Small server rooms keep asking us for the same thing: half their gear has one power cord, so one dead circuit takes it down. I want a rack power distribution unit, one rack unit high, that takes two 120 V, 60 Hz feeds, runs everything from the first, moves over by itself when that dies, and shows the total amps on the front. It needs sixteen NEMA 5-20R outlets, all usable with moulded plugs up to 32 mm wide, and 16 A continuous. Each circuit has its own 20 A breaker. Loads may be dark for 8 ms at most. An unplugged feed's prongs must be dead even after one switching fault. After an outage the outlets come back one by one, and a processor crash mustn't drop them.

The first feed is an L5-20 receptacle up to 3 m away, on an attached cord. The second comes on a C19 cord into a C20 inlet and mustn't work loose. The unit hangs on the front posts of a 19 inch EIA-310 rack, clear of the unit below, at most 420 mm deep without cords and 14 lb (6.35 kg) with the attached one. People push plugs home with 150 N and pull them with 67 N; the cord must take 156 N. It's a dry room, up to 40 °C. Earth path 0.1 ohm at most, and nothing live within reach of a 12 mm finger, even with the card slot open.

It takes our network card, changed with the power on: a 1.6 mm board, 51 wide, reaching 106 behind its faceplate, with 2 x 6 edge contacts at 2.54 on an end tab 17 wide and 8 long. The faceplate is 80 x 27 over its lugs, with M3 screws 71 apart across and 19 in height, lower left to upper right; the board lies 5 below their middle. We'll sell 4,000 a year and need to build it for about $240. We're a sheet-metal and electronics assembly shop: no money for plastic moulds, and one person finishes each unit with hand tools.

# The design

**What the brief comes down to**

- 16 A at 120 V is 1,920 W passed on. Everything in the load path is rated for 20 A or more, because only the branch breakers protect it.
- One rack unit is 44.45 mm. The body is 43.6 high in bare metal and about 43.9 with four layers of powder coat, which leaves just under 0.6 to the next unit.
- The posts leave 450 between them. The body is 440 wide, 444 with its ears.
- The mass hangs at the front. With the cord pulling at the rear, I take its centre at 210 mm behind the face.

**Sixteen outlets on a face 440 wide**

| Choice | Options | Result |
|---|---|---|
| Outlets | one row of 16 | 16 x 32 = 512 mm, wider than the rack opening |
| | two rows on one face | 2 x 27 = 54 mm, higher than the unit |
| | **eight in front, eight behind** | 35.56 pitch, 275 mm a row |
| Transfer | thyristors | about 16 A x 1.1 V x 2 poles = 35 W more heat, and no air gap |
| | one changeover relay per pole | one welded contact can leave a dead feed's prongs live |
| | **two open relays in series, per pole and feed** | eight relays; one may weld |
| Ears | folded out of the 1.2 mm body | overstressed, see below |
| | **separate, 2 mm** | two more pieces, from one die |

The front is then full: outlets 275, card faceplate 80 and display film 63 make 418 of 440 mm.

Behind it lie three mains boards: a relay board 108 deep behind each row of outlets, and a transfer board 130 deep between them. With gaps and walls this makes 365 mm. Each relay board sits directly under its outlets, so every live lead is short.

**Changing feeds without joining them**

Each pole of each feed passes two normally open relays with gaps of 2.3 mm, 4.6 in all. Each feed's own small supply holds its relays, so a dead feed falls open. The control opens both feeds, waits until the output's voltage and current are gone, and then lets the other close. I estimate 7 ms, and more than 8 if an arc runs on to its current zero. At 60 Hz that zero can be 8.3 ms away, for thyristors too; with the relays' 7 ms that makes about 15 at worst.

The chosen live passes through a current transformer to the rear relay board and on to the front one. Each outlet has a latching relay there. It needs no holding current, stays put if the processor stops, and can be closed 250 ms after its neighbour. Two digits, 14.2 mm high, show the amps.

**Neutral and earth without 32 loose wires**

A tinned copper bus drops over the eight neutral lugs of a row, and the same piece over the earth lugs. The lugs are folded down and soldered. The bus is 9 x 0.8 mm. Its weakest section is at a 2.6 mm wire hole: (9 - 2.6) x 0.8 = 5.1 mm², so 16 A gives 3.1 A/mm². The earth bus lies behind and below the neutral one, so both are open from above for the iron.

**Hanging on the front posts**

Each ear carries half of 5.53 kg, 27 N at 210 mm, or 5.7 N·m. Between the lower rack screw and the flange's upper edge, 37.7 mm, that is 151 N. The screw is 9 mm from the bend, and half the flange's height takes the load: 151 x 9 / (21.8 x 2² / 6) = about 94 MPa. A plug pushed into an end outlet at the rear puts about 140 N on one ear and adds some 45 MPa. The sum, 139 MPa, is at the lowest yield to expect of DC01. At 1.2 mm it would be 2.8 times as much, nearly 390 MPa, so the ears can't be part of the body. So they are also of S355MC, which yields at 355 / 139 = 2.55 times the sum (2.3 times at the full 6.35 kg), for more wear on the die.

The ear's leg is 230 long, with screws 180 apart. Their heads are flush, since only 3 mm remains between ear and post.

**A slot that opens with the power on**

A metal trough behind the mouth keeps fingers and cards away from mains, and the card's connector board closes its end. Guides 2 mm apart lead the 1.6 mm card to the connector. The faceplate's diagonal screws also fit when it is turned over, so a tongue in each wall stops a card that is upside down.

**Heat in a closed box**

The unit loses about 15 W, an estimate. Its surface is 0.39 m²; at 5 W/m²K that is about 8 K if all faces are free. Between two warm neighbours only front, rear and sides are left, 0.07 m², and the same sum gives about 43 K, or 83 °C inside. It has no fan or vents yet; vents in the walls, or lower losses, must be worked out before release.

**Pieces and processes at 4,000 a year**

| Piece | Material | Process | What it asks |
|---|---|---|---|
| Pan | 1.2 mm DC01 | turret punch, brake, clinched hardware, powder | one bend radius, corner gaps, masked earth seats |
| Cover | 1.2 mm DC01 | turret punch, countersink, welded earth stud, powder | flat, undercut screw heads |
| Ears, 8,000 | 2 mm S355MC | progressive die, powder | one shape for both sides |
| Slot blank | 2 mm DC01 | pierce and blank, tumble, powder | round corners |
| Card cage | 1 mm galvanised DX51D | turret punch with lances, brake | forms clear of bends |
| Buses, 16,000 | 0.8 mm copper, tinned | pierce and blank | one shape for neutral and earth |
| Overlay | 0.25 mm polycarbonate | steel-rule die | simple outline |
| Insulators under the boards | 0.5 mm V0 polycarbonate | steel-rule die | round holes |
| Boards | FR4, 70 µm copper for mains | etched, placed, soldered | mains and logic kept apart |

Sheet of 1.5 mm would add a quarter to the 3.7 kg of pan and cover: 0.9 kg, or 6.4 kg in all, over the limit. The coated 1.2 mm wall is 1.34 thick, which suits snap-in parts made for 1.2 to 1.6.

**Bought parts**

Outlets, inlet and strain relief snap into the walls. With no budget for moulds they must be catalogue parts, and snapping saves the 32 screws that outlets with two each would need. The cord comes with its L5-20P moulded on, 3.66 m long. A bridge lanced from the wall beside the inlet takes a tie for the second cord. The tie helps only if the installer fits it, so a self-locking C19 cord, which grips the inlet's pins by itself, must come in the box; it isn't among the parts yet.

**Building it from above**

1. Clinch standoffs, nuts and studs into the pan; coat it.
2. Lay in insulators and tie mounts, then fit the display and reset boards.
3. Fit the relay boards, the cage with its board, and the transfer board. The outlets overhang the relay boards, so they come later.
4. Snap in outlets and inlet; push on their wires.
5. Drop on the buses, fold the lugs and solder.
6. Fit the cord and connect the earths and the harness.
7. Connect the cover's earth lead; fit cover, overlay, blank and ears.

**Against the brief**

| Target | Verdict |
|---|---|
| Sixteen outlets, 32 mm plugs | met, 35.56 pitch |
| 16 A continuous | bus at 3.1 A/mm²; temperatures to be tested |
| Dark for 8 ms at most | missed at worst: 7 ms typical, up to about 15 after an arc, both estimates; see the question below |
| Dead prongs after one fault | met for a welded relay: the second gap stays open; to be tested |
| First feed first, transfer by itself, total amps | the transformer carries the whole load; control and reading to be tested |
| Outlets one by one; processor crash | to be tested with the firmware, which after an outage, but not at a transfer, must open the latching relays before it lets a feed through |
| Cord for 3 m | met, 3.66 m |
| C20 inlet, cord kept in | inlet met; the self-locking C19 cord, still to be added, needs no tie, and its grip on this inlet is to be tested; any other cord stays only if the installer fits the tie |
| Rack fit | met: 482.6 wide, holes 465.1 by 31.75, height about 43.9 coated |
| Clear of the unit below | missed at worst: the gap is just under 0.6 mm, and the 7 mm slots let the unit drop 0.5 on M6 screws and (7 - 4.83) / 2 = 1.1 on 10-32 ones, before any sag; the body must lose height at its underside, by what a sag test on 10-32 screws shows, at the cost of room over the relays |
| 420 mm deep | met, 376 from outlet faces to strain relief |
| 6.35 kg | not shown: 5.53 kg is calculated, but the model's boards have no relays or supplies; these must be added to the sum, and the unit weighed with the cord and all relays |
| Plug and cord forces | to be tested; the ears, of S355MC, yield at 2.55 times the calculated stress |
| 40 °C | not shown: about 83 °C inside between two warm neighbours; to be tested there once vents or losses are settled |
| Earth 0.1 ohm | to be tested; the cord takes 3.66 x 5.2 = 19 milliohm |
| 12 mm finger | met by layout, as the trough's widest gap is 3 mm; to be probed with the slot open |
| Network card | fit met: the connector's slot ends 106.7 behind the face; changing it with the power on to be tested |
| $240 | not costed, which must be done before release; snap-in parts, one ear, one bus shape and no moulds or fan serve it |

The unit has no breaker of its own, so a shorted load can trip both feeds in turn, and changing it means shutting its loads down. Both stay open: can your customers bear them?

The lower body isn't in the model that follows yet, and that holds up the unit's release. So does the dark time: can your loads bear about 15 ms, or shall I work out a transfer with transistors, which would cost more, run hotter and still need relays for the air gap?

design.py (build123d, millimetres) builds the pieces and their assembly, and ends with product, the parts list, where each made piece names the folder of its shop programs. Its other words: bodies: what moves as one, the first standing still; joins: how the copies of a body hold; joints: a tree, each at 0 in the pose drawn; after: joints that move first; cables: drawn only; order: each copy with the way it comes from, and how far; show: about six seconds of the product at work; comes_out: pulls right out; yearly: how many are made in a year; spec: the ratings, loads, sizes and flows of such a product; tools: tool points with their payload. Part 1 of 2:

FILE: design.py
"""1U metered power distribution unit with automatic transfer switch: two 120 V feeds, sixteen outlets, 16 A."""

from build123d import *


# Case
WIDTH, DEPTH, HEIGHT = 440, 365, 43.6
T, CAGE_T, BEND = 1.2, 1, 2  # sheet of pan and cover, sheet of the cage, outside radius of their bends
R, CAGE_R = BEND - T, BEND - CAGE_T
PAN_H, MID_Z = HEIGHT - T, HEIGHT / 2
FLANGE, CORNER_GAP = 13, 0.3
FLANGE_FROM, FLANGE_RELIEF = 56, 2  # the side flanges stop short of the brake's punch
M3, M4, M3_CLEAR = 3, 4, 3.4
M3_CLINCH, M4_CLINCH = 4.2, 5.4  # holes for clinch nuts
NOTCH_XS, NOTCH_W, NOTCH_H = (-125, 16, 157), 30, 3
SCREW_IN, SCREW_XS, SCREW_PITCH = 7.5, (-180, -59, 71, 180), 118.5
SINK_D, SINK_HOLE = 5.8, 4.1
SINK_HEAD = 5.5, 1.1  # an undercut head, which ends inside the sheet
RIM_SCREWS = [(x, SCREW_IN) for x in SCREW_XS] + [(-x, DEPTH - SCREW_IN) for x in SCREW_XS]
RIM_SCREWS += [(s * (WIDTH / 2 - SCREW_IN), DEPTH / 2 + k * SCREW_PITCH) for s in (-1, 1) for k in (-1, 0, 1)]

# Ears: EIA-310, 19 inch, 1U
RACK_W, RACK_HOLES = 482.6, 465.1
EAR_T, EAR_R, EAR_LEG, EAR_CORNER = 2, 1.5, 230, 2
EAR_W, EAR_SLOT_X = (RACK_W - WIDTH) / 2, (RACK_HOLES - WIDTH) / 2
EAR_SLOTS = [(10, 7, 31.75), (8, 4, 16.5)]  # length, width and spacing of each pair
EAR_SCREWS = [(y, z) for y in (30, 210) for z in (-10, 10)]  # their tips stand clear of live wires and copper
EAR_SINK_D, EAR_SINK_HOLE, EAR_SINK_HEAD = 7.6, 5.2, (7.3, 1.7)  # flush heads, which pass the rack's posts

# Outlets: NEMA WD 6, 5-20R, earth to the left
OUTLET_PITCH, ROW_X, OUTLET_Z = 35.56, -76.5, 26.5
OUTLET_XS = [(i - 3.5) * OUTLET_PITCH for i in range(8)]
OUTLET_FACE, OUTLET_PROUD = (26.5, 27), 5
OUTLET_CUT, OUTLET_DROP, OUTLET_DEEP = (24, 25), 0.5, 21  # the body sits low, to leave a wall of 2 under the live slot
PLAY, CATCH, GRIPS = 0.4, 0.25, (1.3, 1.45, 1.6)  # of all snap-in parts: three steps, for coated walls of 1.2 to 1.6
LIVE, NEUTRAL, EARTH = (5.5, -9.5), (5.5, 3.2), (-6.4, -3.15)
SLOT_DEEP, TAB_W, TAB_T, TAB_L = 17, 6.35, 0.8, 8.5  # push-on tabs: IEC 61210
RECEPTACLE, PINCH, WIRE = (9.4, 22, 5), 0.05, 3.6  # its rolled springs pinch the tab
LAMP_D, LAMP_Z, LAMP_TIP_Y, LAMP_LEAD_Y = 3.2, 6, 0.8, 8  # a lamp under each outlet
BUS_W, BUS_T, BUS_SLOT, BUS_HOLE, BUS_FEEDS = 9, 0.8, (6.8, 1.2), 2.6, (-5, 5)
NEUTRAL_Y, EARTH_Y, LUG_FOLD = 27, 37, 3  # one bus behind the other, both open from above
BUS_L = 7 * OUTLET_PITCH + 10
ROWS = [Pos(ROW_X, 0), Pos(ROW_X, DEPTH) * Rot(Z=180)]

# Card slot
SLOT_X, SLOT_Z, SLOT_SCREW_X, SLOT_SCREW_Z = 107, 26, 35.5, 9.5
BLANK_W, BLANK_H, BLANK_T, BLANK_LUG, BLANK_CORNER = 64, 27, 2, 8, 1.5
BLANK_SCREWS = [(-SLOT_SCREW_X, -SLOT_SCREW_Z), (SLOT_SCREW_X, SLOT_SCREW_Z)]
CAGE_SCREWS = [(-SLOT_SCREW_X, 0), (SLOT_SCREW_X, 0)]
PINHOLE = (102, LAMP_Z)
TOP_SCREW_X, TOP_SCREW_Y = 33.5, 101
CAGE_IN, CAGE_W, CAGE_H, CAGE_L, CAGE_TAB, MOUTH_H = 52, 81, 28.6, 112, 14, 23
GUIDE_Y, GUIDE_L, GUIDE_GAP, GUIDE_H, GUIDE_Z = 59, 78, 2, 3, -5  # for a card of 1.6
LIP, FUNNEL_L, FUNNEL_ANGLE, FUNNEL_GAP = GUIDE_H + CAGE_T / 2, 10, 12, 2.5
THROAT = Pos(GUIDE_Y - GUIDE_L / 2 - FUNNEL_GAP, GUIDE_Z)
# Lances in each wall, with their width and the middle of their root: two make a funnel, one stops a card that is upside down
LANCES = [(FUNNEL_L, THROAT * Rot(Z=turn) * Pos(0, (GUIDE_GAP + CAGE_T) / 2) * Rot(Z=s * FUNNEL_ANGLE) * Pos(s * FUNNEL_L / 2, 0)) for s, turn in ((-1, 0), (1, 180))]
LANCES += [(6, Pos(30, 1 - GUIDE_Z) * Rot(Z=-90))]
SOCKET, SOCKET_SLOT, SOCKET_FUNNEL = (24, 9.4, 14), (18, 1.9, 7.5), 1.2
TOP_SCREWS = [(SLOT_X + s * TOP_SCREW_X, TOP_SCREW_Y) for s in (-1, 1)]
COVER_SCREWS = RIM_SCREWS + TOP_SCREWS

# Meter; places on it are from the overlay's middle
METER_X, METER_Z, OVERLAY, OVERLAY_T = 183, 23, (63, 32), 0.25
DIGITS_X, DIGITS, DIGIT_PITCH, DIGIT_LEAN, SEGMENT = -4.5, (25, 19), 12.7, 8, (5, 1.2)
STROKE, LEAN, FIGURES = SEGMENT[0] + 1.5, Rot(Z=-DIGIT_LEAN), [Pos(s * DIGIT_PITCH / 2, 0) for s in (-1, 1)]
SEGMENTS = [at * LEAN * Pos(0, k * STROKE) * LEAN.inverse() for at in FIGURES for k in (-1, 0, 1)]
SEGMENTS += [at * Pos(s * STROKE / 2, 0) * LEAN * Pos(0, k * STROKE / 2) * Rot(Z=90) for at in FIGURES for s in (-1, 1) for k in (-1, 1)]
POINTS = [at * Pos(4.9, -STROKE) for at in FIGURES]
LAMPS_AT, LAMPS, LAMP_PITCH = (14.8, -5), (4.4, 9.6), 5.08
LAMP_WINDOW = [size + PLAY for size in LAMPS]
PAN_WINDOWS = [(at, (w + 1.2, h + 1.2)) for at, (w, h) in (((DIGITS_X, 0), DIGITS), (LAMPS_AT, LAMPS))]

# Rear wall
CORD_AT, CORD_D = (108, MID_Z), 11
RELIEF_D, RELIEF_FLATS = 19, 17.5
INLET_AT, INLET_CUT, INLET_DEEP, INLET_TAB_Y = (160, MID_Z), (32.5, 25), 21, 24.5
INLET_PINS = [(-6.5, 0, -4), (6.5, 0, -4), (0, -3, 4)]  # IEC 60320 C20: live, neutral, earth 3 longer
LUG_AT = (204, MID_Z)
BRIDGE_AT, BRIDGE_L, BRIDGE_W, BRIDGE_H = (188, MID_Z), 18, 4, 3  # the detachable cord is looped back and tied to it

# Boards, each in its own coordinates
BOARD_T, BOARD_HOLE, LEAD_HOLE, PIN_PITCH = 1.6, 3.2, 0.9, 2.54
STANDOFF_D, STANDOFF_H, FILM_T, FILM_HOLE = 4.2, 8, 0.5, 5
BOARD_Z = STANDOFF_H + BOARD_T
RELAY_BOARD, COIL_Y = (-138, 2, 138, 110), 52  # left, front, right, rear
RELAY_XS, TAB_SIDES = [x - LIVE[0] for x in OUTLET_XS], [1, -1] * 4  # two tabs share each screw
RELAY_TABS = [(x + 11 * side, COIL_Y + 16) for x, side in zip(RELAY_XS, TAB_SIDES)]
RELAY_HOLES = [(x + OUTLET_PITCH / 2, COIL_Y + 2) for x in RELAY_XS[::2]] + [(k * 110, 105.5) for k in (-1, 0, 1)]
RELAY_FEEDS, RELAY_HEADER = [(-7, 93), (7, 93)], (2 * OUTLET_PITCH + LIVE[0], 46)
TRANSFER_AT, TRANSFER_BOARD = Pos(65, 199), (-140, -77, 140, 53)
FEED_X, FEED_SIDES, POLE_SIDES = 76, {"1": -1, "2": 1}, {"L": -1, "N": 1}  # primary left, secondary right; live in front, neutral behind
TRANSFER_TABS = {pole + feed: (s * FEED_X, side * 15) for pole, side in POLE_SIDES.items() for feed, s in FEED_SIDES.items()}
TRANSFER_TABS |= {pole + "_OUT": (side * 14, side * 15) for pole, side in POLE_SIDES.items()}
TRANSFER_HOLES = [(s * x, y) for s in (-1, 1) for x, y in ((120, -72), (40, -72), (FEED_X, 0), (18, 0), (70, 49))]
TRANSFER_HEADERS = {way: (x, -72) for way, x in (("rear", -102), ("front", -60), ("reset", 28), ("card", 56), ("meter", 102))}
RELAY_RIBBON, CARD_RIBBON = ["+12V", "GND", "DATA", "CLOCK", "LATCH", "ENABLE"], ["CARD_12V", "GND", "TX", "RX"]  # pin by pin
METER_RIBBON, RESET_RIBBON, RIBBON_PITCH = ["+5V", "GND", "DATA", "CLOCK", "LATCH", "LAMP1", "LAMP2"], ["BUTTON", "GND"], 2
CT_AT, CT_SIZE, CT_HOLE, CT_PINS = (0, 42), (24, 11), 9.5, 15.24
METER_BOARD, METER_HOLES, METER_HEADER = (-33, -14.5, 33, 14.5), [(-27.5, 0), (27.5, 0)], (-20.5, 0)
RESET_AT, RESET_Z, RESET_BOARD, RESET_HOLES, RESET_HEADER = Pos(PINHOLE[0], 0), 3, (-15, 2.5, 15, 25), [(-10, 19), (10, 19)], (0, 21)
CARD_BOARD, CARD_HEADER = (-CAGE_W / 2, -CAGE_H / 2, CAGE_W / 2, CAGE_H / 2), (0, 8)
SOCKET_LEADS = [((k - 2.5) * PIN_PITCH, s * PIN_PITCH) for k in range(6) for s in (1, -1)]
DIGIT_LEADS = [(k * PIN_PITCH, s * 3 * PIN_PITCH) for s in (-1, 1) for k in range(-4, 5)]
LAMP_LEADS = [(LAMPS_AT[0] + s * PIN_PITCH / 2, LAMPS_AT[1] + k * LAMP_PITCH / 2) for k in (1, -1) for s in (-1, 1)]
OUTLET_LAMP_LEADS = [(x + s * PIN_PITCH / 2, LAMP_LEAD_Y) for x in OUTLET_XS for s in (-1, 1)]
CT_LEADS = [(CT_AT[0] + s * CT_PINS / 2, CT_AT[1]) for s in (-1, 1)]
STANDOFFS = [tuple((at * Pos(p)).position)[:2] for at, holes in [*((row, RELAY_HOLES) for row in ROWS), (TRANSFER_AT, TRANSFER_HOLES)] for p in holes]
LOW_STANDOFFS = [(PINHOLE[0] + x, y) for x, y in RESET_HOLES]

# Earth: a stud for the cord, one for the inlet and one for the two buses and the cover, each with the angles of its rings
STUDS = {(132, 335): [-90], (198, 305): [-120], (-125, DEPTH / 2): [-90, 90, 180]}
COVER_STUD, STUD_FLANGE = (-185, 140), (5.5, 0.8)
WASHER_T, RING_T, RING_L = 0.5, 0.8, 18

# Tie mounts on the floor, which keep mains wires and ribbons apart
TIE_BASE, TIE_D, TIE_Z = 19, 10, 10
TIES = {"cord": (85, 285), "inlet": (150, 272), "front": (-95, 150), "rear": (-95, 220), "ribbon": (-160, 215), "meter": (165, 75)}

HANK_AT, PLUG_D, PLUG_L = Pos(-346, 404) * Rot(Z=46), 41, 60
HANK_TURNS = [(112, 118, -12), (100, 124, 6), (140, 114, -8), (108, 112, 12), (145, 116, -22)]  # each turn's reach back and forth, and its swing
HANK_H = (len(HANK_TURNS) + 1) * CORD_D
PLUG_AT = Pos(-221, 406, PLUG_D / 2) * Rot(Z=4) * Rot(X=-90)

UP = (Align.CENTER, Align.CENTER, Align.MIN)
DOWN = (Align.CENTER, Align.CENTER, Align.MAX)
FRONT, REAR = Plane.XZ, Plane.XZ.offset(-DEPTH)


def pan_section(span):
    with BuildSketch() as section:
        with Locations((0, PAN_H / 2)):
            RectangleRounded(span, PAN_H, BEND)
            RectangleRounded(span - 2 * T, PAN_H - 2 * T, R, mode=Mode.SUBTRACT)
        with Locations((0, PAN_H)):
            Rectangle(span - 2 * FLANGE, 2 * BEND, mode=Mode.SUBTRACT)
    return section.sketch


def make_pan():
    across, along = Plane.XZ.offset(-DEPTH / 2), Plane.YZ.shift_origin((0, DEPTH / 2, 0))
    with BuildPart() as pan:
        # Front and rear walls lap the ends of the side walls.
        extrude(along * pan_section(DEPTH), WIDTH / 2, both=True)
        with Locations((0, DEPTH / 2)), GridLocations(WIDTH, 0, 2, 1):
            Box(2 * BEND, DEPTH, 2 * BEND, mode=Mode.SUBTRACT)
        extrude(across * pan_section(WIDTH), DEPTH / 2 - FLANGE_FROM, both=True)
        extrude(across * split(pan_section(WIDTH), Plane.ZX.offset(PAN_H - BEND), Keep.BOTTOM, Mode.PRIVATE), DEPTH / 2 - BEND, both=True)
        with Locations((0, DEPTH / 2, PAN_H / 2)), GridLocations(WIDTH - T, 0, 2, 1):
            Box(T, DEPTH - 2 * (T + CORNER_GAP), PAN_H - 2 * BEND)
        start, end = FLANGE + CORNER_GAP, FLANGE_FROM - FLANGE_RELIEF
        with Locations((0, DEPTH / 2, PAN_H)), GridLocations(WIDTH - T, DEPTH - start - end, 2, 2):
            Box(T, end - start, BEND, align=DOWN)
        with Locations([(x, 0) for x in NOTCH_XS]):
            Box(NOTCH_W, 2 * BEND, 2 * NOTCH_H, mode=Mode.SUBTRACT)

        with BuildSketch(FRONT, REAR):
            with Locations([(ROW_X + x, OUTLET_Z - OUTLET_DROP) for x in OUTLET_XS]):
                Rectangle(*OUTLET_CUT)
            with Locations([(ROW_X + x, LAMP_Z) for x in OUTLET_XS]):
                Circle(LAMP_D / 2)
        with BuildSketch(FRONT):
            with Locations(PINHOLE):
                Circle(LAMP_D / 2)
            with Locations((SLOT_X, SLOT_Z)):
                Rectangle(CAGE_IN, MOUTH_H)
                with Locations(BLANK_SCREWS + CAGE_SCREWS):
                    Circle(M3_CLEAR / 2)
            with Locations((METER_X, METER_Z)):
                for at, size in PAN_WINDOWS:
                    with Locations(at):
                        Rectangle(*size)
                with Locations(METER_HOLES):
                    Circle(STANDOFF_D / 2)
        with BuildSketch(REAR):
            with Locations(CORD_AT):
                Circle(RELIEF_D / 2)
                Rectangle(RELIEF_D, RELIEF_FLATS, mode=Mode.INTERSECT)
            with Locations(INLET_AT):
                Rectangle(*INLET_CUT)
            with Locations(LUG_AT):
                Circle(M4_CLINCH / 2)
        with BuildSketch(*[Plane.YZ.offset(s * WIDTH / 2) for s in (-1, 1)]):
            with Locations([(y, MID_Z + z) for y, z in EAR_SCREWS]):
                Circle(M4_CLINCH / 2)
        with BuildSketch(Plane.XY.offset(PAN_H)):
            with Locations(RIM_SCREWS):
                Circle(M3_CLINCH / 2)
        with BuildSketch():
            with Locations(STANDOFFS + LOW_STANDOFFS):
                Circle(STANDOFF_D / 2)
            with Locations(*STUDS):
                Circle(M4 / 2)
        with BuildSketch(REAR):
            with Locations(BRIDGE_AT):
                Rectangle(BRIDGE_W, BRIDGE_L)
        extrude(amount=T, both=True, mode=Mode.SUBTRACT)
        with BuildSketch(Plane.YZ.offset(BRIDGE_AT[0])):
            for y, mode in (DEPTH, Mode.ADD), (DEPTH - T, Mode.SUBTRACT):
                with Locations((y, BRIDGE_AT[1])):
                    Rectangle(T, BRIDGE_L, align=(Align.MAX, Align.CENTER), mode=mode)
                    Trapezoid(BRIDGE_L, BRIDGE_H, 45, rotation=-90, align=(Align.CENTER, Align.MIN), mode=mode)
        extrude(amount=BRIDGE_W / 2, both=True)
    return pan.part


def make_cover():
    with BuildPart() as cover:
        with Locations((0, DEPTH / 2)):
            Box(WIDTH, DEPTH - 2 * BEND, T, align=UP)
        with Locations([(x, y, T) for x, y in COVER_SCREWS]):
            CounterSinkHole(SINK_HOLE / 2, SINK_D / 2, counter_sink_angle=90)
    return cover.part


def make_ear():
    """The right ear; turned over, it is the left one."""
    with BuildPart() as ear:
        with BuildSketch() as angle:
            Polygon((0, 0), (EAR_W, 0), (EAR_W, EAR_T), (EAR_T, EAR_T), (EAR_T, EAR_LEG), (0, EAR_LEG), align=None)
            fillet(angle.vertices().sort_by_distance((EAR_T, EAR_T))[0], EAR_R)
            fillet(angle.vertices().sort_by_distance((0, 0))[0], EAR_R + EAR_T)
        extrude(amount=HEIGHT / 2, both=True)
        fillet(ear.edges().filter_by(Axis.Y).group_by(Axis.X)[-1] + ear.edges().filter_by(Axis.X).group_by(Axis.Y)[-1], EAR_CORNER)
        with BuildSketch(FRONT):
            for length, width, spacing in EAR_SLOTS:
                with Locations((EAR_SLOT_X, 0)), GridLocations(0, spacing, 1, 2):
                    SlotOverall(length, width)
        extrude(amount=-EAR_T, mode=Mode.SUBTRACT)
        with Locations(Plane.YZ.offset(EAR_T)), Locations(EAR_SCREWS):
            CounterSinkHole(EAR_SINK_HOLE / 2, EAR_SINK_D / 2, counter_sink_angle=90)
    return ear.part


def make_blank():
    with BuildPart() as blank:
        with BuildSketch() as outline:
            Rectangle(BLANK_W, BLANK_H)
            with Locations([(s * BLANK_W / 2, s * (BLANK_H - BLANK_LUG) / 2) for s in (-1, 1)]):
                Rectangle(2 * BLANK_LUG, BLANK_LUG)
            fillet(outline.vertices(), BLANK_CORNER)
            with Locations(BLANK_SCREWS):
                Circle(M3_CLEAR / 2, mode=Mode.SUBTRACT)
        extrude(amount=BLANK_T)
    return blank.part


def make_cage():
    """A trough behind the slot with two card guides; its origin is the middle of its mouth."""
    wall, top = CAGE_IN / 2, PAN_H - SLOT_Z
    with BuildPart() as cage:
        with BuildSketch(Plane.XZ.offset(-CAGE_L / 2)):
            with Locations((0, CAGE_H / 2)):
                RectangleRounded(CAGE_IN + 2 * CAGE_T, 2 * (CAGE_H + BEND), BEND)
                RectangleRounded(CAGE_IN, 2 * (CAGE_H + CAGE_R), CAGE_R, mode=Mode.SUBTRACT)
            Rectangle(CAGE_W, CAGE_H + 2 * BEND, mode=Mode.INTERSECT)
            split(bisect_by=Plane.ZX.offset(CAGE_H / 2), keep=Keep.BOTTOM)
        extrude(amount=CAGE_L / 2 - BEND, both=True)
        # Each wall turns outward at both ends, and in a tab under the cover.
        with BuildSketch(Plane.XY):
            with Locations((wall + CAGE_W / 2, CAGE_L / 2)):
                RectangleRounded(CAGE_W, CAGE_L, BEND)
                RectangleRounded(CAGE_W - 2 * CAGE_T, CAGE_L - 2 * CAGE_T, CAGE_R, mode=Mode.SUBTRACT)
            split(bisect_by=Plane.YZ.offset(CAGE_W / 2), keep=Keep.BOTTOM)
        extrude(amount=CAGE_H / 2, both=True)
        with BuildSketch(Plane.XZ.offset(T - TOP_SCREW_Y)):
            with Locations((wall + CAGE_W / 2, 0)):
                RectangleRounded(CAGE_W, 2 * top, BEND)
                RectangleRounded(CAGE_W - 2 * CAGE_T, 2 * (top - CAGE_T), CAGE_R, mode=Mode.SUBTRACT)
            Rectangle(CAGE_W / 2, top, align=Align.MIN, mode=Mode.INTERSECT)
        extrude(amount=CAGE_TAB / 2, both=True)
        guides = [(GUIDE_L, Pos(GUIDE_Y, GUIDE_Z) * Rot(Z=turn) * Pos(0, (GUIDE_GAP + CAGE_T) / 2)) for turn in (0, 180)]
        for width, root in guides + LANCES:
            with Locations(Plane.YZ.offset(wall + CAGE_T) * root):
                Box(width, LIP, CAGE_T, align=(Align.CENTER, Align.MIN, Align.MAX), mode=Mode.SUBTRACT)
                Box(width, CAGE_T, GUIDE_H + CAGE_T, align=DOWN)
        split(bisect_by=Plane.YZ)
        mirror(about=Plane.YZ)
        for plane, points in ((FRONT, CAGE_SCREWS + BLANK_SCREWS), (FRONT.offset(-CAGE_L), CAGE_SCREWS),
                              (Plane.XY.offset(top), [(x - SLOT_X, y - T) for x, y in TOP_SCREWS])):
            with BuildSketch(plane):
                with Locations(points):
                    Circle(M3_CLINCH / 2)
        extrude(amount=CAGE_T, both=True, mode=Mode.SUBTRACT)
    return cage.part


def make_overlay():
    """A clear film, unbroken over the digits; the lamps stand through it."""
    with BuildPart() as overlay:
        with BuildSketch():
            RectangleRounded(*OVERLAY, 0.5)
            with Locations(LAMPS_AT):
                Rectangle(*LAMP_WINDOW, mode=Mode.SUBTRACT)
        extrude(amount=OVERLAY_T)
    return overlay.part


def make_bus():
    """Drops over the lugs of eight outlets; its wires hook into the holes in the middle."""
    with BuildPart() as bus:
        with BuildSketch():
            RectangleRounded(BUS_L, BUS_W, 1)
            with Locations([(x, 0) for x in OUTLET_XS]):
                Rectangle(*BUS_SLOT, mode=Mode.SUBTRACT)
            with Locations([(x, 0) for x in BUS_FEEDS]):
                Circle(BUS_HOLE / 2, mode=Mode.SUBTRACT)
        extrude(amount=BUS_T)
    return bus.part


def plate(outline, thickness, holes, hole_d, leads=()):
    left, front, right, rear = outline
    with BuildPart() as flat:
        with BuildSketch():
            with Locations((left, front)):
                Rectangle(right - left, rear - front, align=Align.MIN)
            for d, points in (hole_d, holes), (LEAD_HOLE, leads):
                for at in points:
                    with Locations(at):
                        Circle(d / 2, mode=Mode.SUBTRACT)
        extrude(amount=thickness)
    return flat.part


def make_transfer_board():
    return plate(TRANSFER_BOARD, BOARD_T, TRANSFER_HOLES, BOARD_HOLE, CT_LEADS)


def make_relay_board():
    return plate(RELAY_BOARD, BOARD_T, RELAY_HOLES, BOARD_HOLE, OUTLET_LAMP_LEADS)

def make_meter_board():
    return plate(METER_BOARD, BOARD_T, METER_HOLES, BOARD_HOLE, [(DIGITS_X + x, y) for x, y in DIGIT_LEADS] + LAMP_LEADS)


def make_card_board():
    return plate(CARD_BOARD, BOARD_T, CAGE_SCREWS, BOARD_HOLE, [(x, GUIDE_Z + y) for x, y in SOCKET_LEADS])


def make_reset_board():
    return plate(RESET_BOARD, BOARD_T, RESET_HOLES, BOARD_HOLE)


def make_transfer_film():
    return plate(TRANSFER_BOARD, FILM_T, TRANSFER_HOLES, FILM_HOLE)

def make_relay_film():
    return plate(RELAY_BOARD, FILM_T, RELAY_HOLES, FILM_HOLE)


# Bought parts

def catch(half):
    """The stepped catch of a snap-in part, from its body outward, past the edge of a cut-out that is twice half wide."""
    xs = [half - PLAY / 2] + [half + (k + 1) * CATCH for k in range(len(GRIPS))]
    return [(x, y) for k, y in enumerate(GRIPS) for x in xs[k:k + 2]]


def snap_body(cut, deep):
    """The body of a snap-in socket behind its flange; the sprung ramp on each side is drawn solid"""
    ramp = catch(cut[0] / 2) + [((cut[0] - PLAY) / 2, 7)]
    with BuildPart() as body:
        with BuildSketch(FRONT):
            Rectangle(cut[0] - PLAY, cut[1] - PLAY)
        extrude(amount=-deep)
        with BuildSketch():
            Polygon(*ramp, *[(-x, y) for x, y in ramp[::-1]], align=None)
        extrude(amount=5, both=True)
    return body.part


def tab(start, end, thick=TAB_T):
    """A tab of an outlet or inlet; an outlet's is drawn without its sprung contact"""
    with BuildPart() as blade:
        with Locations((0, start)):
            Box(TAB_W, end - start, thick, align=(Align.CENTER, Align.MIN, Align.CENTER))
    return blade.part


def make_terminal(bus_y):
    """Its lug rises through the bus, and is folded down on it before it is soldered."""
    with BuildPart() as terminal:
        add(tab(SLOT_DEEP, bus_y + TAB_T / 2))
        with Locations((0, bus_y - TAB_T / 2, TAB_T / 2)):
            Box(TAB_W, TAB_T, BUS_T, align=(Align.CENTER, Align.MIN, Align.MIN))
            with Locations((0, 0, BUS_T)):
                Box(TAB_W, TAB_T + LUG_FOLD, TAB_T, align=(Align.CENTER, Align.MIN, Align.MIN))
    return terminal.part


def make_receptacle():
    """An insulated push-on receptacle; its sleeve and its contact are drawn as one"""
    with BuildPart() as receptacle:
        with BuildSketch(FRONT):
            RectangleRounded(RECEPTACLE[0], RECEPTACLE[2], 1.5)
        extrude(amount=-RECEPTACLE[1])
        add(tab(0, TAB_L, TAB_T - PINCH), mode=Mode.SUBTRACT)
        with BuildSketch(FRONT.offset(-TAB_L)):
            Circle(WIRE / 2)
        extrude(amount=-RECEPTACLE[1], mode=Mode.SUBTRACT)
    return receptacle.part


def make_outlet():
    with BuildPart() as outlet:
        with BuildSketch(FRONT):
            RectangleRounded(*OUTLET_FACE, 0.8)
        extrude(amount=OUTLET_PROUD)
        fillet(outlet.faces().sort_by(Axis.Y)[0].edges(), 0.5)
        add(Pos(Z=-OUTLET_DROP) * snap_body(OUTLET_CUT, OUTLET_DEEP))
        with BuildSketch(FRONT.offset(OUTLET_PROUD)):
            with Locations(LIVE):
                Rectangle(7.8, 2.6)
            with Locations(NEUTRAL):
                Rectangle(9.4, 2.6)
                Rectangle(2.8, 6.8, align=(Align.CENTER, Align.MIN))
            with Locations(EARTH):
                Circle(2.7)
                Rectangle(2.7, 5.4, align=(Align.MAX, Align.CENTER))
        extrude(amount=-OUTLET_PROUD - SLOT_DEEP, mode=Mode.SUBTRACT)
        with Locations([(x, 0, z) for x, z in (LIVE, NEUTRAL, EARTH)]):
            add(tab(SLOT_DEEP, OUTLET_DEEP), mode=Mode.SUBTRACT)
    return outlet.part


def make_inlet_pin():
    with BuildPart() as pin:
        with Locations((0, 2)):
            Box(6, INLET_TAB_Y - 2, 2, align=(Align.CENTER, Align.MIN, Align.CENTER))
        chamfer(pin.faces().sort_by(Axis.Y)[0].edges(), 0.6)
        add(tab(INLET_TAB_Y, INLET_TAB_Y + TAB_L))
    return pin.part


def make_inlet():
    with BuildPart() as inlet:
        with BuildSketch(FRONT):
            RectangleRounded(36, 29, 1.5)
        extrude(amount=2.5)
        add(snap_body(INLET_CUT, INLET_DEEP))
        with BuildSketch(FRONT.offset(2.5)):
            RectangleRounded(29, 21, 3.5)  # IEC 60320 C20
        extrude(amount=-21, mode=Mode.SUBTRACT)
        with Locations(INLET_PINS):
            add(make_inlet_pin(), mode=Mode.SUBTRACT)
    return inlet.part


def make_relief():
    """Two halves that kink and pinch the cord as they snap in, drawn as one"""
    r, bore = (RELIEF_D - PLAY) / 2, CORD_D / 2
    with BuildPart() as relief:
        with BuildSketch():
            Polygon((bore, -6), (r - 1, -6), (r + 2, -2), (r + 2, 0), (r, 0), *catch(RELIEF_D / 2), (r - 1, 12), (bore, 12), align=None)
        revolve(axis=Axis.Y)
        with Locations([(0, 0, s * (RELIEF_FLATS - PLAY + 4) / 2) for s in (-1, 1)]):
            Box(RELIEF_D + 4, 12, 4, align=(Align.CENTER, Align.MIN, Align.CENTER), mode=Mode.SUBTRACT)
    return relief.part


def make_plug():
    r = PLUG_D / 2
    with BuildPart() as plug:
        with BuildSketch(Plane.XZ) as half:
            Polygon((0, 0), (8.5, 0), (9.5, 7), (11, 7), (12, 14), (13.5, 14), (14.5, 22), (r - 1, 29), (r - 1, 42),
                    (r, 42), (r, 49), (r - 2, 49), (r - 2, PLUG_L), (0, PLUG_L), align=None)
            fillet([v for v in half.vertices() if v.X > 0], 0.4)
        revolve(axis=Axis.Z)
    return plug.part


def make_plug_blade():
    """NEMA L5-20P: one of three curved blades, without their locking notches and the earth's hook"""
    with BuildPart() as blade:
        with BuildSketch(Plane.XZ):
            with Locations((11, PLUG_L)):
                Rectangle(1.6, 20, align=Align.MIN)
        revolve(axis=Axis.Z, revolution_arc=45)
    return blade.part


def make_segment():
    with BuildPart() as segment:
        with BuildSketch(Plane.XY.offset(STANDOFF_H)):
            SlotOverall(*SEGMENT)
        extrude(amount=-1)
    return segment.part


def make_point():
    with BuildPart() as point:
        with Locations((0, 0, STANDOFF_H)):
            Cylinder(0.8, 1, align=DOWN)
    return point.part


def make_digits():
    with BuildPart() as digits:
        Box(*DIGITS, STANDOFF_H, align=UP)
        with Locations(DIGIT_LEADS):
            Cylinder(0.3, 3, align=DOWN)
        for part, places in (make_segment(), SEGMENTS), (make_point(), POINTS):
            with Locations(places):
                add(part, mode=Mode.SUBTRACT)
    return digits.part


def make_lamp():
    with BuildPart() as lamp:
        with Locations((0, 0, STANDOFF_H / 2)):
            Cylinder(1.5, STANDOFF_H / 2 + 2.5, align=UP)
        fillet(lamp.edges().sort_by(Axis.Z)[-1], 1.4)
        with Locations((0, 0, STANDOFF_H / 2)), GridLocations(PIN_PITCH, 0, 2, 1):
            Box(0.4, 0.4, STANDOFF_H / 2 + 3, align=DOWN)
    return lamp.part


def make_outlet_lamp():
    """Hangs under its board by bent leads, with only the crown of its dome in the wall."""
    with BuildPart() as lamp:
        with BuildSketch(FRONT.offset(-LAMP_TIP_Y)):
            Circle(1.5)
        extrude(amount=-5)
        fillet(lamp.edges().sort_by(Axis.Y)[0], 1.4)
        with BuildSketch(FRONT.offset(-LAMP_TIP_Y - 4.3)):
            Circle(STANDOFF_H - LAMP_Z)
        extrude(amount=-1)
        with Locations((0, LAMP_LEAD_Y + 0.2, -0.2)), GridLocations(PIN_PITCH, 0, 2, 1):
            for length, height in (2.5, 0.4), (0.4, 4.5):
                Box(0.4, length, height, align=(Align.CENTER, Align.MAX, Align.MIN))
    return lamp.part


def make_lamp_holder():
    with BuildPart() as holder:
        Box(*LAMPS, STANDOFF_H, align=UP)
        with GridLocations(0, LAMP_PITCH, 1, 2):
            add(make_lamp(), mode=Mode.SUBTRACT)
    return holder.part


def make_current_transformer():
    width, thick = CT_SIZE
    with BuildPart() as transformer:
        with BuildSketch(FRONT):
            Rectangle(width, width / 2, align=(Align.CENTER, Align.MIN))
            with Locations((0, width / 2)):
                Circle(width / 2)
                Circle(CT_HOLE / 2, mode=Mode.SUBTRACT)
        extrude(amount=thick / 2, both=True)
        with GridLocations(CT_PINS, 0, 2, 1):
            Cylinder(0.35, 3, align=DOWN)
    return transformer.part


def make_card_socket():
    """Takes the edge of a 1.6 card through a funnel; its sprung contacts are left out"""
    length, width, deep = SOCKET_SLOT
    with BuildPart() as socket:
        Box(*SOCKET, align=UP)
        with Locations((0, 0, SOCKET[2])):
            Box(length, width, deep, align=DOWN, mode=Mode.SUBTRACT)
        chamfer(socket.faces().sort_by(Axis.Z)[-1].inner_wires()[0].edges(), SOCKET_FUNNEL)
        with Locations(SOCKET_LEADS):
            Cylinder(0.35, 3, align=DOWN)
    return socket.part


def make_tie_mount():
    """With its tie closed round the wires, drawn as one"""
    with BuildPart() as mount:
        Box(TIE_BASE, TIE_BASE, 1.5, align=UP)
        Box(8, 8, TIE_Z - T - TIE_D / 2, align=UP)
        with BuildSketch(FRONT):
            with Locations((0, TIE_Z - T)):
                Circle(TIE_D / 2 + 1)
                Circle(TIE_D / 2 + 0.1, mode=Mode.SUBTRACT)
        extrude(amount=1.8, both=True)
    return mount.part


def make_ring_terminal():
    with BuildPart() as ring:
        with BuildSketch():
            Circle(4.5)
            Rectangle(RING_L, 4, align=(Align.MIN, Align.CENTER))
            Circle(2.15, mode=Mode.SUBTRACT)
        extrude(amount=RING_T)
        with BuildSketch(Plane.YZ.offset(RING_L)):
            with Locations((0, 2.7)):
                Circle(2.7)
                Circle(1.8, mode=Mode.SUBTRACT)
        extrude(amount=-9)
    return ring.part


def bush(outside, bore, height):
    with BuildPart() as ring:
        Cylinder(outside / 2, height, align=UP)
        Hole(bore / 2)
    return ring.part


def make_toothed_washer():
    with BuildPart() as washer:
        add(bush(8, 4.3, WASHER_T))
        with PolarLocations(4, 8):
            Box(2, 1.2, WASHER_T, align=UP, mode=Mode.SUBTRACT)
    return washer.part


def make_stud():
    """Without its clinching head, which lies flush in the floor"""
    with BuildPart() as stud:
        Cylinder(M4 / 2, 10, align=UP)
    return stud.part


def make_weld_stud():
    with BuildPart() as stud:
        Cylinder(M4 / 2, 10, align=UP)
        Cylinder(STUD_FLANGE[0] / 2, STUD_FLANGE[1], align=UP)
    return stud.part


def make_locknut():
    with BuildPart() as nut:
        with BuildSketch():
            RegularPolygon(3.5, 6, major_radius=False)
        extrude(amount=3.2)
        Cylinder(3.3, 5, align=UP)
        Hole(M4 / 2)
    return nut.part


def clinch_nut(d, shank_d, body_d):
    with BuildPart() as nut:
        Cylinder(body_d / 2, d / 2, align=UP)
        Cylinder(shank_d / 2, 0.9, align=DOWN)
        Hole(d / 2)
    return nut.part


def cross_recess(top, span):
    with Locations((0, 0, top)):
        for angle in 0, 90:
            Wedge(span, span / 2, span / 4, span / 3, 0, span * 2 / 3, span / 4, rotation=(-90, angle, 0), align=(Align.CENTER, Align.MIN, Align.CENTER), mode=Mode.SUBTRACT)


def pan_screw(d, length, head_d, head_h):
    with BuildPart() as screw:
        Cylinder(head_d / 2, head_h, align=UP)
        fillet(screw.edges().sort_by(Axis.Z)[-1], head_h * 0.6)
        Cylinder(d / 2, length, align=DOWN)
        cross_recess(head_h, d)
    return screw.part


def make_blank_screw():
    with BuildPart() as screw:
        Cylinder(3.4, WASHER_T, align=UP)
        with Locations((0, 0, WASHER_T)):
            add(pan_screw(M3, 8, 5.6, 2.4))
    return screw.part


def flat_screw(d, length, sink_d, head_d, head_h):
    """An undercut countersunk screw for thin sheet."""
    with BuildPart() as screw:
        Cone(sink_d / 2 - head_h, sink_d / 2, head_h, align=DOWN)
        Cylinder(head_d / 2, head_h, align=DOWN, mode=Mode.INTERSECT)
        Cylinder(d / 2, length, align=DOWN)
        cross_recess(0, d)
    return screw.part


# Places
FACING = Rot(X=90)  # z looks out of the front
OUTLETS = [row * Pos(x, 0, OUTLET_Z) for row in ROWS for x in OUTLET_XS]
BUSES = [row * Pos(x, y, OUTLET_Z + z + TAB_T / 2) for (x, z), y in ((EARTH, EARTH_Y), (NEUTRAL, NEUTRAL_Y)) for row in ROWS]
INLET, RELIEF, LUG = (Pos(x, DEPTH, z) * Rot(Z=180) for x, z in (INLET_AT, CORD_AT, LUG_AT))
SLOT, METER = Pos(SLOT_X, 0, SLOT_Z) * FACING, Pos(METER_X, 0, METER_Z) * FACING
METER_TOP, CARD_TOP = METER * Pos(Z=-STANDOFF_H), SLOT * Pos(Z=-T - CAGE_L)
FLIP = Rot(X=180)
BEHIND = Pos(Z=-BOARD_T) * FLIP  # a screw's seat on the back of an upright board
EARS = [Pos(WIDTH / 2, 0, MID_Z), Pos(-WIDTH / 2, 0, MID_Z) * Rot(Y=180)]
RINGS = [Pos(x, y, T + WASHER_T + k * RING_T) * Rot(Z=angle) for (x, y), angles in STUDS.items() for k, angle in enumerate(angles)]
HANGING = Pos(*COVER_STUD, PAN_H) * FLIP * Rot(Z=-90)
RINGS += [HANGING * Pos(Z=STUD_FLANGE[1] + WASHER_T)]
RECEPTACLES = [at * Pos(LIVE[0], OUTLET_DEEP + 0.5, LIVE[1]) for at in OUTLETS] + [INLET * Pos(p) * Pos(0, INLET_TAB_Y) for p in INLET_PINS]

if __name__ == "__main__":
    ear, outlet, bus, relay_board, relay_film = make_ear(), make_outlet(), make_bus(), make_relay_board(), make_relay_film()
    live_tab, terminal, earth_terminal = tab(SLOT_DEEP, OUTLET_DEEP + 0.5 + TAB_L), make_terminal(NEUTRAL_Y), make_terminal(EARTH_Y)
    inlet_pin, plug_blade, segment, point, lamp, outlet_lamp = make_inlet_pin(), make_plug_blade(), make_segment(), make_point(), make_lamp(), make_outlet_lamp()
    ring, toothed_washer, stud, locknut = make_ring_terminal(), make_toothed_washer(), make_stud(), make_locknut()
    receptacle, tie_mount, standoff, low_standoff = make_receptacle(), make_tie_mount(), bush(STANDOFF_D, M3, STANDOFF_H), bush(STANDOFF_D, M3, RESET_Z)
    blank_screw, cover_screw, ear_screw = make_blank_screw(), flat_screw(M3, 5, SINK_D, *SINK_HEAD), flat_screw(M4, 6, EAR_SINK_D, *EAR_SINK_HEAD)
    m3x4, m3x6, m4x6 = pan_screw(M3, 4, 5.6, 2.4), pan_screw(M3, 6, 5.6, 2.4), pan_screw(M4, 6, 8, 3.1)
    m3_nut, m4_nut = clinch_nut(M3, M3_CLINCH, 6.3), clinch_nut(M4, M4_CLINCH, 7.9)
    assembly = Compound(children=[
        Location() * make_pan(),  # Pan-1
        *[Pos(x, y, PAN_H - T) * FLIP * m3_nut for x, y in RIM_SCREWS],  # Rim nut
        *[at * Pos(-T, y, z) * Rot(Y=-90) * m4_nut for at in EARS for y, z in EAR_SCREWS],  # Wall nut
        LUG * FACING * Pos(Z=-T) * FLIP * m4_nut,  # Wall nut-9
        Pos(Z=PAN_H) * make_cover(),  # Cover-1
        *[Pos(x, y, HEIGHT) * cover_screw for x, y in COVER_SCREWS],  # Cover screw
        *[at * ear for at in EARS],  # Ear
        *[at * Pos(EAR_T, y, z) * Rot(Y=90) * ear_screw for at in EARS for y, z in EAR_SCREWS],  # Ear screw
        *[at * outlet for at in OUTLETS],  # Outlet
        *[at * Pos(LIVE[0], 0, LIVE[1]) * live_tab for at in OUTLETS],  # Outlet live tab
        *[at * Pos(NEUTRAL[0], 0, NEUTRAL[1]) * terminal for at in OUTLETS],  # Outlet terminal
        *[at * Pos(EARTH[0], 0, EARTH[1]) * earth_terminal for at in OUTLETS],  # Outlet earth terminal
        *[at * receptacle for at in RECEPTACLES],  # Receptacle
        *[at * bus for at in BUSES[:2]],  # Earth bus
        *[at * bus for at in BUSES[2:]],  # Neutral bus
        *[Pos(p) * standoff for p in STANDOFFS],  # Standoff
        *[METER * Pos(p) * FLIP * standoff for p in METER_HOLES],  # Standoff
        *[row * Pos(Z=T) * relay_film for row in ROWS],  # Relay insulator
        TRANSFER_AT * Pos(Z=T) * make_transfer_film(),  # Transfer insulator-1
        *[row * Pos(Z=STANDOFF_H) * relay_board for row in ROWS],  # Relay board
        *[row * Pos(x, 0, LAMP_Z) * outlet_lamp for row in ROWS for x in OUTLET_XS],  # Outlet LED
        TRANSFER_AT * Pos(Z=STANDOFF_H) * make_transfer_board(),  # Transfer board-1
        TRANSFER_AT * Pos(*CT_AT, BOARD_Z) * make_current_transformer(),  # Current transformer-1
        *[Pos(x, y, BOARD_Z) * m3x6 for x, y in STANDOFFS],  # Board screw
        *[METER_TOP * Pos(p) * BEHIND * m3x6 for p in METER_HOLES],  # Board screw
        *[CARD_TOP * Pos(p) * BEHIND * m3x6 for p in CAGE_SCREWS],  # Board screw
        *[Pos(p) * low_standoff for p in LOW_STANDOFFS],  # Low standoff
        RESET_AT * Pos(Z=RESET_Z) * make_reset_board(),  # Reset board-1
        *[Pos(x, y, RESET_Z + BOARD_T) * m3x4 for x, y in LOW_STANDOFFS],  # Short screw
        METER_TOP * Pos(Z=-BOARD_T) * make_meter_board(),  # Meter board-1
        METER_TOP * Pos(DIGITS_X, 0) * make_digits(),  # Digits-1
        *[METER_TOP * Pos(DIGITS_X, 0) * at * segment for at in SEGMENTS],  # LED segment
        *[METER_TOP * Pos(DIGITS_X, 0) * at * point for at in POINTS],  # LED point
        METER_TOP * Pos(LAMPS_AT) * make_lamp_holder(),  # Lamp holder-1
        *[METER_TOP * Pos(LAMPS_AT) * Pos(0, s * LAMP_PITCH / 2) * lamp for s in (1, -1)],  # Source LED
        METER * make_overlay(),  # Overlay-1
        Pos(SLOT_X, T, SLOT_Z) * make_cage(),  # Card cage-1
        *[SLOT * Pos(x, z, -T - CAGE_T) * FLIP * m3_nut for x, z in CAGE_SCREWS + BLANK_SCREWS],  # Slot nut
        *[CARD_TOP * Pos(x, z, CAGE_T) * m3_nut for x, z in CAGE_SCREWS],  # Slot nut
        *[Pos(x, y, PAN_H - CAGE_T) * FLIP * m3_nut for x, y in TOP_SCREWS],  # Slot nut
        CARD_TOP * Pos(Z=-BOARD_T) * make_card_board(),  # Card board-1
        CARD_TOP * Pos(0, GUIDE_Z) * make_card_socket(),  # Card socket-1
        *[SLOT * Pos(p) * m3x6 for p in CAGE_SCREWS],  # Cage screw
        SLOT * make_blank(),  # Slot blank-1
        *[SLOT * Pos(x, z, BLANK_T) * blank_screw for x, z in BLANK_SCREWS],  # Blank screw
        INLET * make_inlet(),  # Inlet-1
        *[INLET * Pos(p) * inlet_pin for p in INLET_PINS],  # Inlet pin
        RELIEF * make_relief(),  # Strain relief-1
        *[Pos(p) * stud for p in STUDS],  # Earth stud
        *[Pos(x, y, T) * toothed_washer for x, y in STUDS],  # Toothed washer
        *[at * ring for at in RINGS],  # Ring terminal
        *[Pos(x, y, T + WASHER_T + len(rings) * RING_T) * locknut for (x, y), rings in STUDS.items()],  # Earth nut
        LUG * FACING * toothed_washer,  # Toothed washer-4
        LUG * FACING * Pos(Z=WASHER_T) * m4x6,  # Earth screw-1
        HANGING * make_weld_stud(),  # Cover stud-1
        HANGING * Pos(Z=STUD_FLANGE[1]) * toothed_washer,  # Toothed washer-5
        RINGS[-1] * Pos(Z=RING_T) * locknut,  # Earth nut-4
        *[Pos(x, y, T) * tie_mount for x, y in TIES.values()],  # Tie mount
        PLUG_AT * make_plug(),  # Plug-1
        *[PLUG_AT * Rot(Z=angle) * plug_blade for angle in (0, 120, 240)],  # Plug blade
    ])

def cable(d, finish, *points):
    """A wire through points, each passed in line with its neighbours."""
    points = [Vector(p) for p in points]
    ways = [(after - before).normalized() for before, after in zip(points[:1] + points, points[1:] + points[-1:])]
    return {"d": d, "finish": finish, "through": [["case", tuple(p), tuple(way)] for p, way in zip(points, ways)]}


def on(place, *points):
    return [(place * Pos(p)).position for p in points]

def cord():
    """3.66 m, from inside the strain relief through the hank to the plug."""
    points = on(RELIEF, (0, 22, 0), (0, 0, 0), (0, -35, 0)) + [(104, 460, 24), (55, 490, 32), (-90, 509, 35), (-195, 520, 50), (-262, 530, 50), (-318, 475, 22)]
    side = CORD_D / 2
    for turn, (back, forth, fan) in enumerate(HANK_TURNS):
        z = 3 + (turn + 0.5) * CORD_D
        points += on(HANK_AT, (0, side, z), (25 - back, 30 - fan, z), (-back, -fan, z), (25 - back, -30 - fan, z),
                     (0, -side, z), (forth - 25, fan / 3 - 22, z + 2), (forth, fan / 3, z + 4), (forth - 25, fan / 3 + 22, z + 8))
    points += on(HANK_AT, (0, 0, HANK_H - side + 2)) + [(-343, 340, 52), (-336, 298, 24), (-300, 287, 7), (-262, 325, 7), (-234, 378, 16)]
    return cable(CORD_D, "black PVC", *points, *on(PLUG_AT, (0, 0, -8), (0, 0, 0)))


def twist_tie():
    side, top = CORD_D + 1, HANK_H + 3
    half = [(side / 2, 1.5), (side, 7), (side, top - 18), (side / 2, top - 3)]
    return cable(3, "black PVC", *on(HANK_AT, (0, 0, top), *[(0, -y, z) for y, z in half[::-1]], *[(0, y, z) for y, z in half], (0, 0, top)))


def tied(name, dx=0, dz=0):
    """Through a tie, from the rear to the front."""
    x, y = TIES[name]
    return [Vector(x + dx, y + dy, TIE_Z + dz) for dy in (8, -8)]


def harness():
    """12 AWG wires, 600 V (live black, neutral white, earth green)."""
    FLAG, OVER = BOARD_Z + 11, 38  # where a wire leaves a flag receptacle; over the transfer relays
    live, neutral, earth = "black PVC", "white PVC", "green PVC"

    def flag(board, xy, way):
        return on(board * Pos(xy), (0, 0, BOARD_Z + 8), (0, 10 * way, FLAG))

    def barrel(ring):
        return on(ring, (RING_L + 8, 0, 4), (RING_L - 4, 0, 2.7))

    def hooked(bus, k):
        return on(bus * Pos(BUS_FEEDS[k], 0), (0, 0, BUS_T), (0, 3, 4.5), (0, 14, 5))

    def over(x, *ys):
        return on(TRANSFER_AT, *[(x, y, OVER) for y in ys])

    flags = {net: flag(TRANSFER_AT, xy, 1 if net[0] == "L" else -1)[::-1] for net, xy in TRANSFER_TABS.items()}
    cores = [on(RELIEF, (x, 22, z), (3 * x, 36, z)) for x, z in ((2.2, 1.3), (-2.2, 1.3), (0, -2.5))]
    leads = [on(at, *[(0, y, 0) for y in (TAB_L, RECEPTACLE[1] - 2, RECEPTACLE[1] + 2)]) for at in RECEPTACLES]
    front, rear = ROWS
    wires = [
        cable(WIRE, live, *cores[0], *tied("cord", -2), *over(-40, 50, 25), *on(TRANSFER_AT, (-60, 2, 27)), *flags["L1"]),
        cable(WIRE, neutral, *cores[1], *tied("cord", 2), *over(-34, 48, 20), *on(TRANSFER_AT, (-56, -2, 32)), *flags["N1"]),
        cable(WIRE, earth, *cores[2][:1], (108, 328, 12), (106, 300, 7), (120, 289, 7), *barrel(RINGS[0])),  # slack, so that it is the last core to take a pull
        cable(WIRE, live, *leads[16], *tied("inlet", 2), *over(68, 46, 22), *flags["L2"]),
        cable(WIRE, neutral, *leads[17], *tied("inlet", -2), *over(60, 46, 22), *on(TRANSFER_AT, (62, 0, 27)), *flags["N2"]),
        cable(WIRE, earth, *leads[18], (166, 298, 22), (174, 278, 8), *barrel(RINGS[1])),
        # The chosen feed goes to the rear row, its live through the transformer, and from there on to the front row.
        cable(WIRE, live, *flags["L_OUT"][::-1], *on(TRANSFER_AT * Pos(*CT_AT, BOARD_Z + CT_SIZE[0] / 2), (0, -14, 0), (0, 8, 0), (-20, 16, 0)),
              *on(rear, (-40, 112, FLAG)), *flag(rear, RELAY_FEEDS[0], 1)[::-1]),
        cable(WIRE, neutral, *flags["N_OUT"][::-1], *on(TRANSFER_AT, (0, 0, 30)), *over(-18, 24, 48), *on(rear, (-25, 105, OVER), (0, 70, OVER)), *hooked(BUSES[3], 0)[::-1]),
        cable(WIRE, live, *flag(rear, RELAY_FEEDS[1], 1), *tied("rear", 2), *tied("front", 2), *flag(front, RELAY_FEEDS[0], 1)[::-1]),
        cable(WIRE, neutral, *hooked(BUSES[3], 1), *on(rear, (14, 100, OVER)), *tied("rear", -2), *tied("front", -2), *on(front, (-14, 100, OVER)), *hooked(BUSES[2], 0)[::-1]),
        *[cable(WIRE, earth, *hooked(BUSES[k], 0), *on(ROWS[k], (-12, 80, OVER - 5)), (-118, y, 18), *barrel(RINGS[2 + k])) for k, y in ((0, 122), (1, DEPTH - 122))],
        cable(WIRE, earth, *barrel(RINGS[5])[::-1], (-200, 215, 28), (-188, 245, 18), (-178, 205, 10), *barrel(RINGS[4])),  # slack, so that the cover can be tipped up
    ]
    for n, (row, x, side, at) in enumerate((row, *cell) for row in ROWS for cell in zip(RELAY_XS, TAB_SIDES, RELAY_TABS)):
        loop = on(row * Pos(x, COIL_Y), (11, 3, 25), (-8 * side, 18, 30), (-5 * side, 33, 27), (6 * side, 35, FLAG + 2))
        wires += [cable(WIRE, live, *leads[n], *loop, *flag(row, at, 1)[::-1])]
    return wires


def ribbon(way, cores, header, *between, pitch=RIBBON_PITCH, d=1.2):
    """From a header of the transfer board, pin to pin, to that of another board, in a 300 V sleeve."""
    start = TRANSFER_AT * Pos(*TRANSFER_HEADERS[way], BOARD_Z)
    places = [k - (len(cores) - 1) / 2 for k in range(len(cores))]
    return [cable(d, "grey PVC", *on(start, (k * RIBBON_PITCH, 0, 5), (k * RIBBON_PITCH, 0, 11)), *[Vector(p) + (k / 2, 0, 0) for p in between],
                  *on(header, (k * pitch, 0, 11), (k * pitch, 0, 5))) for k in places] + [cable(len(cores) / 2 + 2, "grey PVC", *between)]


RIBBONS = [
    *ribbon("front", RELAY_RIBBON, ROWS[0] * Pos(*RELAY_HEADER, BOARD_Z), (4, 124, 29), (-8, 105, 36), (-8, 70, 37), (-2, 52, 30)),
    *ribbon("rear", RELAY_RIBBON, ROWS[1] * Pos(*RELAY_HEADER, BOARD_Z), (-44, 124, 29), (-80, 119, 37), (-140, 135, 32), *tied("ribbon")[::-1],
            (-145, 260, 36), (-145, 295, 37), (-151, 313, 30)),
    *ribbon("card", CARD_RIBBON, CARD_TOP * Pos(*CARD_HEADER, -BOARD_T) * Rot(Y=180), (120, 133, 27), (112, 133, 33)),
    *ribbon("meter", METER_RIBBON, METER_TOP * Pos(*METER_HEADER, -BOARD_T) * Rot(Y=180) * Rot(Z=-90), (167, 123, 27), *tied("meter"), (163, 30, 21)),
    *ribbon("reset", RESET_RIBBON, RESET_AT * Pos(RESET_HEADER[0], RESET_HEADER[1] - 3, RESET_Z + 3) * Rot(X=-90) * Rot(Z=180),
            (93, 123, 22), (96, 119, 8), (102, 100, 4), (102, 40, 5), pitch=1, d=0.8),  # thin cores, for the JST SH plug
]


def copies(name, last, first=1):
    return [f"{name}-{n}" for n in range(first, last + 1)]


def made(folder, material, finish):
    return {"folder": folder, "material": material, "finish": finish}


def bought(name, material, finish, grams, **more):
    return {"bought": name, "material": material, "finish": finish, "grams": grams, **more}


def thread(d, pitch, start, end):
    return [{"male": True, "d": d, "pitch": pitch, "from": [0, 0, start], "to": [0, 0, end]}]


def outlets(first, last):
    return [copy for name in ("Outlet", "Outlet live tab", "Outlet terminal", "Outlet earth terminal") for copy in copies(name, last, first)]


POWDER = "#2b2b2d paint"
OUTLET_UNIT, INLET_UNIT = "snap-in outlet NEMA 5-20R 125 V 20 A", "snap-in inlet IEC 60320 C20 250 V 20 A"
PLUG_UNIT = "moulded mains plug NEMA L5-20P 125 V 20 A, on 3.66 m of 12/3 cord"
DIGIT_UNIT, LAMP_UNIT = "two-digit LED display 14.2 mm, 5 mA a segment", "two-level LED indicator 3 mm, green, 5 mA"
UP_AND_OUT, POSTS = [0, 0, 60], len(STANDOFFS)
BARE = copies("Neutral bus", 2) + copies("Outlet terminal", 16) + copies("Outlet live tab", 16)
BLANK_OFF, UNSCREW = 15, 50 * 360
UNDONE = {"left screw": UNSCREW, "right screw": UNSCREW}

product = {
    "name": "1U metered power distribution unit with automatic transfer switch",
    "yearly": 4000,
    "pieces": {
        "Pan": made("pan", "steel DC01", POWDER),
        "Cover": made("cover", "steel DC01", POWDER),
        "Ear": made("ear", "steel S355MC", POWDER),
        "Slot blank": made("blank", "steel DC01", POWDER),
        "Card cage": made("cage", "galvanised steel DX51D", "zinc steel"),
        "Overlay": made("overlay", "PC", "clear"),
        "Earth bus": made("bus", "copper", "tin"),
        "Neutral bus": made("bus", "copper", "tin"),
        "Relay insulator": made("relay_film", "PC V0", "white plastic"),
        "Transfer insulator": made("transfer_film", "PC V0", "white plastic"),
        "Transfer board": made("transfer_board", "FR4", "green"),
        "Relay board": made("relay_board", "FR4", "green"),
        "Meter board": made("meter_board", "FR4", "green"),
        "Card board": made("card_board", "FR4", "green"),
        "Reset board": made("reset_board", "FR4", "green"),
        "Outlet": bought(OUTLET_UNIT, "PA6 V0", "black plastic", 11),
        "Outlet live tab": bought(OUTLET_UNIT, "brass C260", "brass", 0.6),
        "Outlet terminal": bought(OUTLET_UNIT, "brass C260", "brass", 0.6, set=True),
        "Outlet earth terminal": bought(OUTLET_UNIT, "brass C260", "brass", 1, set=True),
        "Receptacle": bought("insulated crimp push-on receptacle 6.35 x 0.8, 12 AWG, 24 A", "brass C260", "yellow plastic", 1.5),
        "Card socket": bought("card edge connector 2 x 6, 2.54 mm, for a 1.6 mm card", "PBT-GF30 V0", "black plastic", 4),
        "Tie mount": bought("self-adhesive tie mount 19 x 19, with cable tie", "PA6 V0", "white plastic", 1),
        "Inlet": bought(INLET_UNIT, "PA6 V0", "black plastic", 11),
        "Inlet pin": bought(INLET_UNIT, "brass C260", "nickel", 3),
        "Plug": bought(PLUG_UNIT, "PVC", "black plastic", 80),
        "Plug blade": bought(PLUG_UNIT, "brass C260", "brass", 2.5),
        "Strain relief": bought("strain relief bushing, cord grip for 11 mm cord", "PA6 V0", "black plastic", 3),
        "Current transformer": bought("current transformer 1000:1, 20 A, for boards", "PBT-GF30 V0", "black plastic", 16),
        "Digits": bought(DIGIT_UNIT, "PC", "#a9adaf plastic", 4),
        "LED segment": bought(DIGIT_UNIT, "PC", "#e6e0cf plastic", 0.01),
        "LED point": bought(DIGIT_UNIT, "PC", "#e6e0cf plastic", 0.01),
        "Lamp holder": bought(LAMP_UNIT, "PA6 V0", "black plastic", 0.4),
        "Source LED": bought(LAMP_UNIT, "PC", "#35c47c plastic", 0.1),
        "Outlet LED": bought("right-angle LED 3 mm, green, 5 mA", "PC", "#35c47c plastic", 0.1),
        "Ring terminal": bought("crimp ring terminal M4, 12 AWG", "copper", "tin", 1.5),
        "Toothed washer": bought("toothed lock washer DIN 6797 A 4.3", "spring steel", "zinc steel", 0.1),
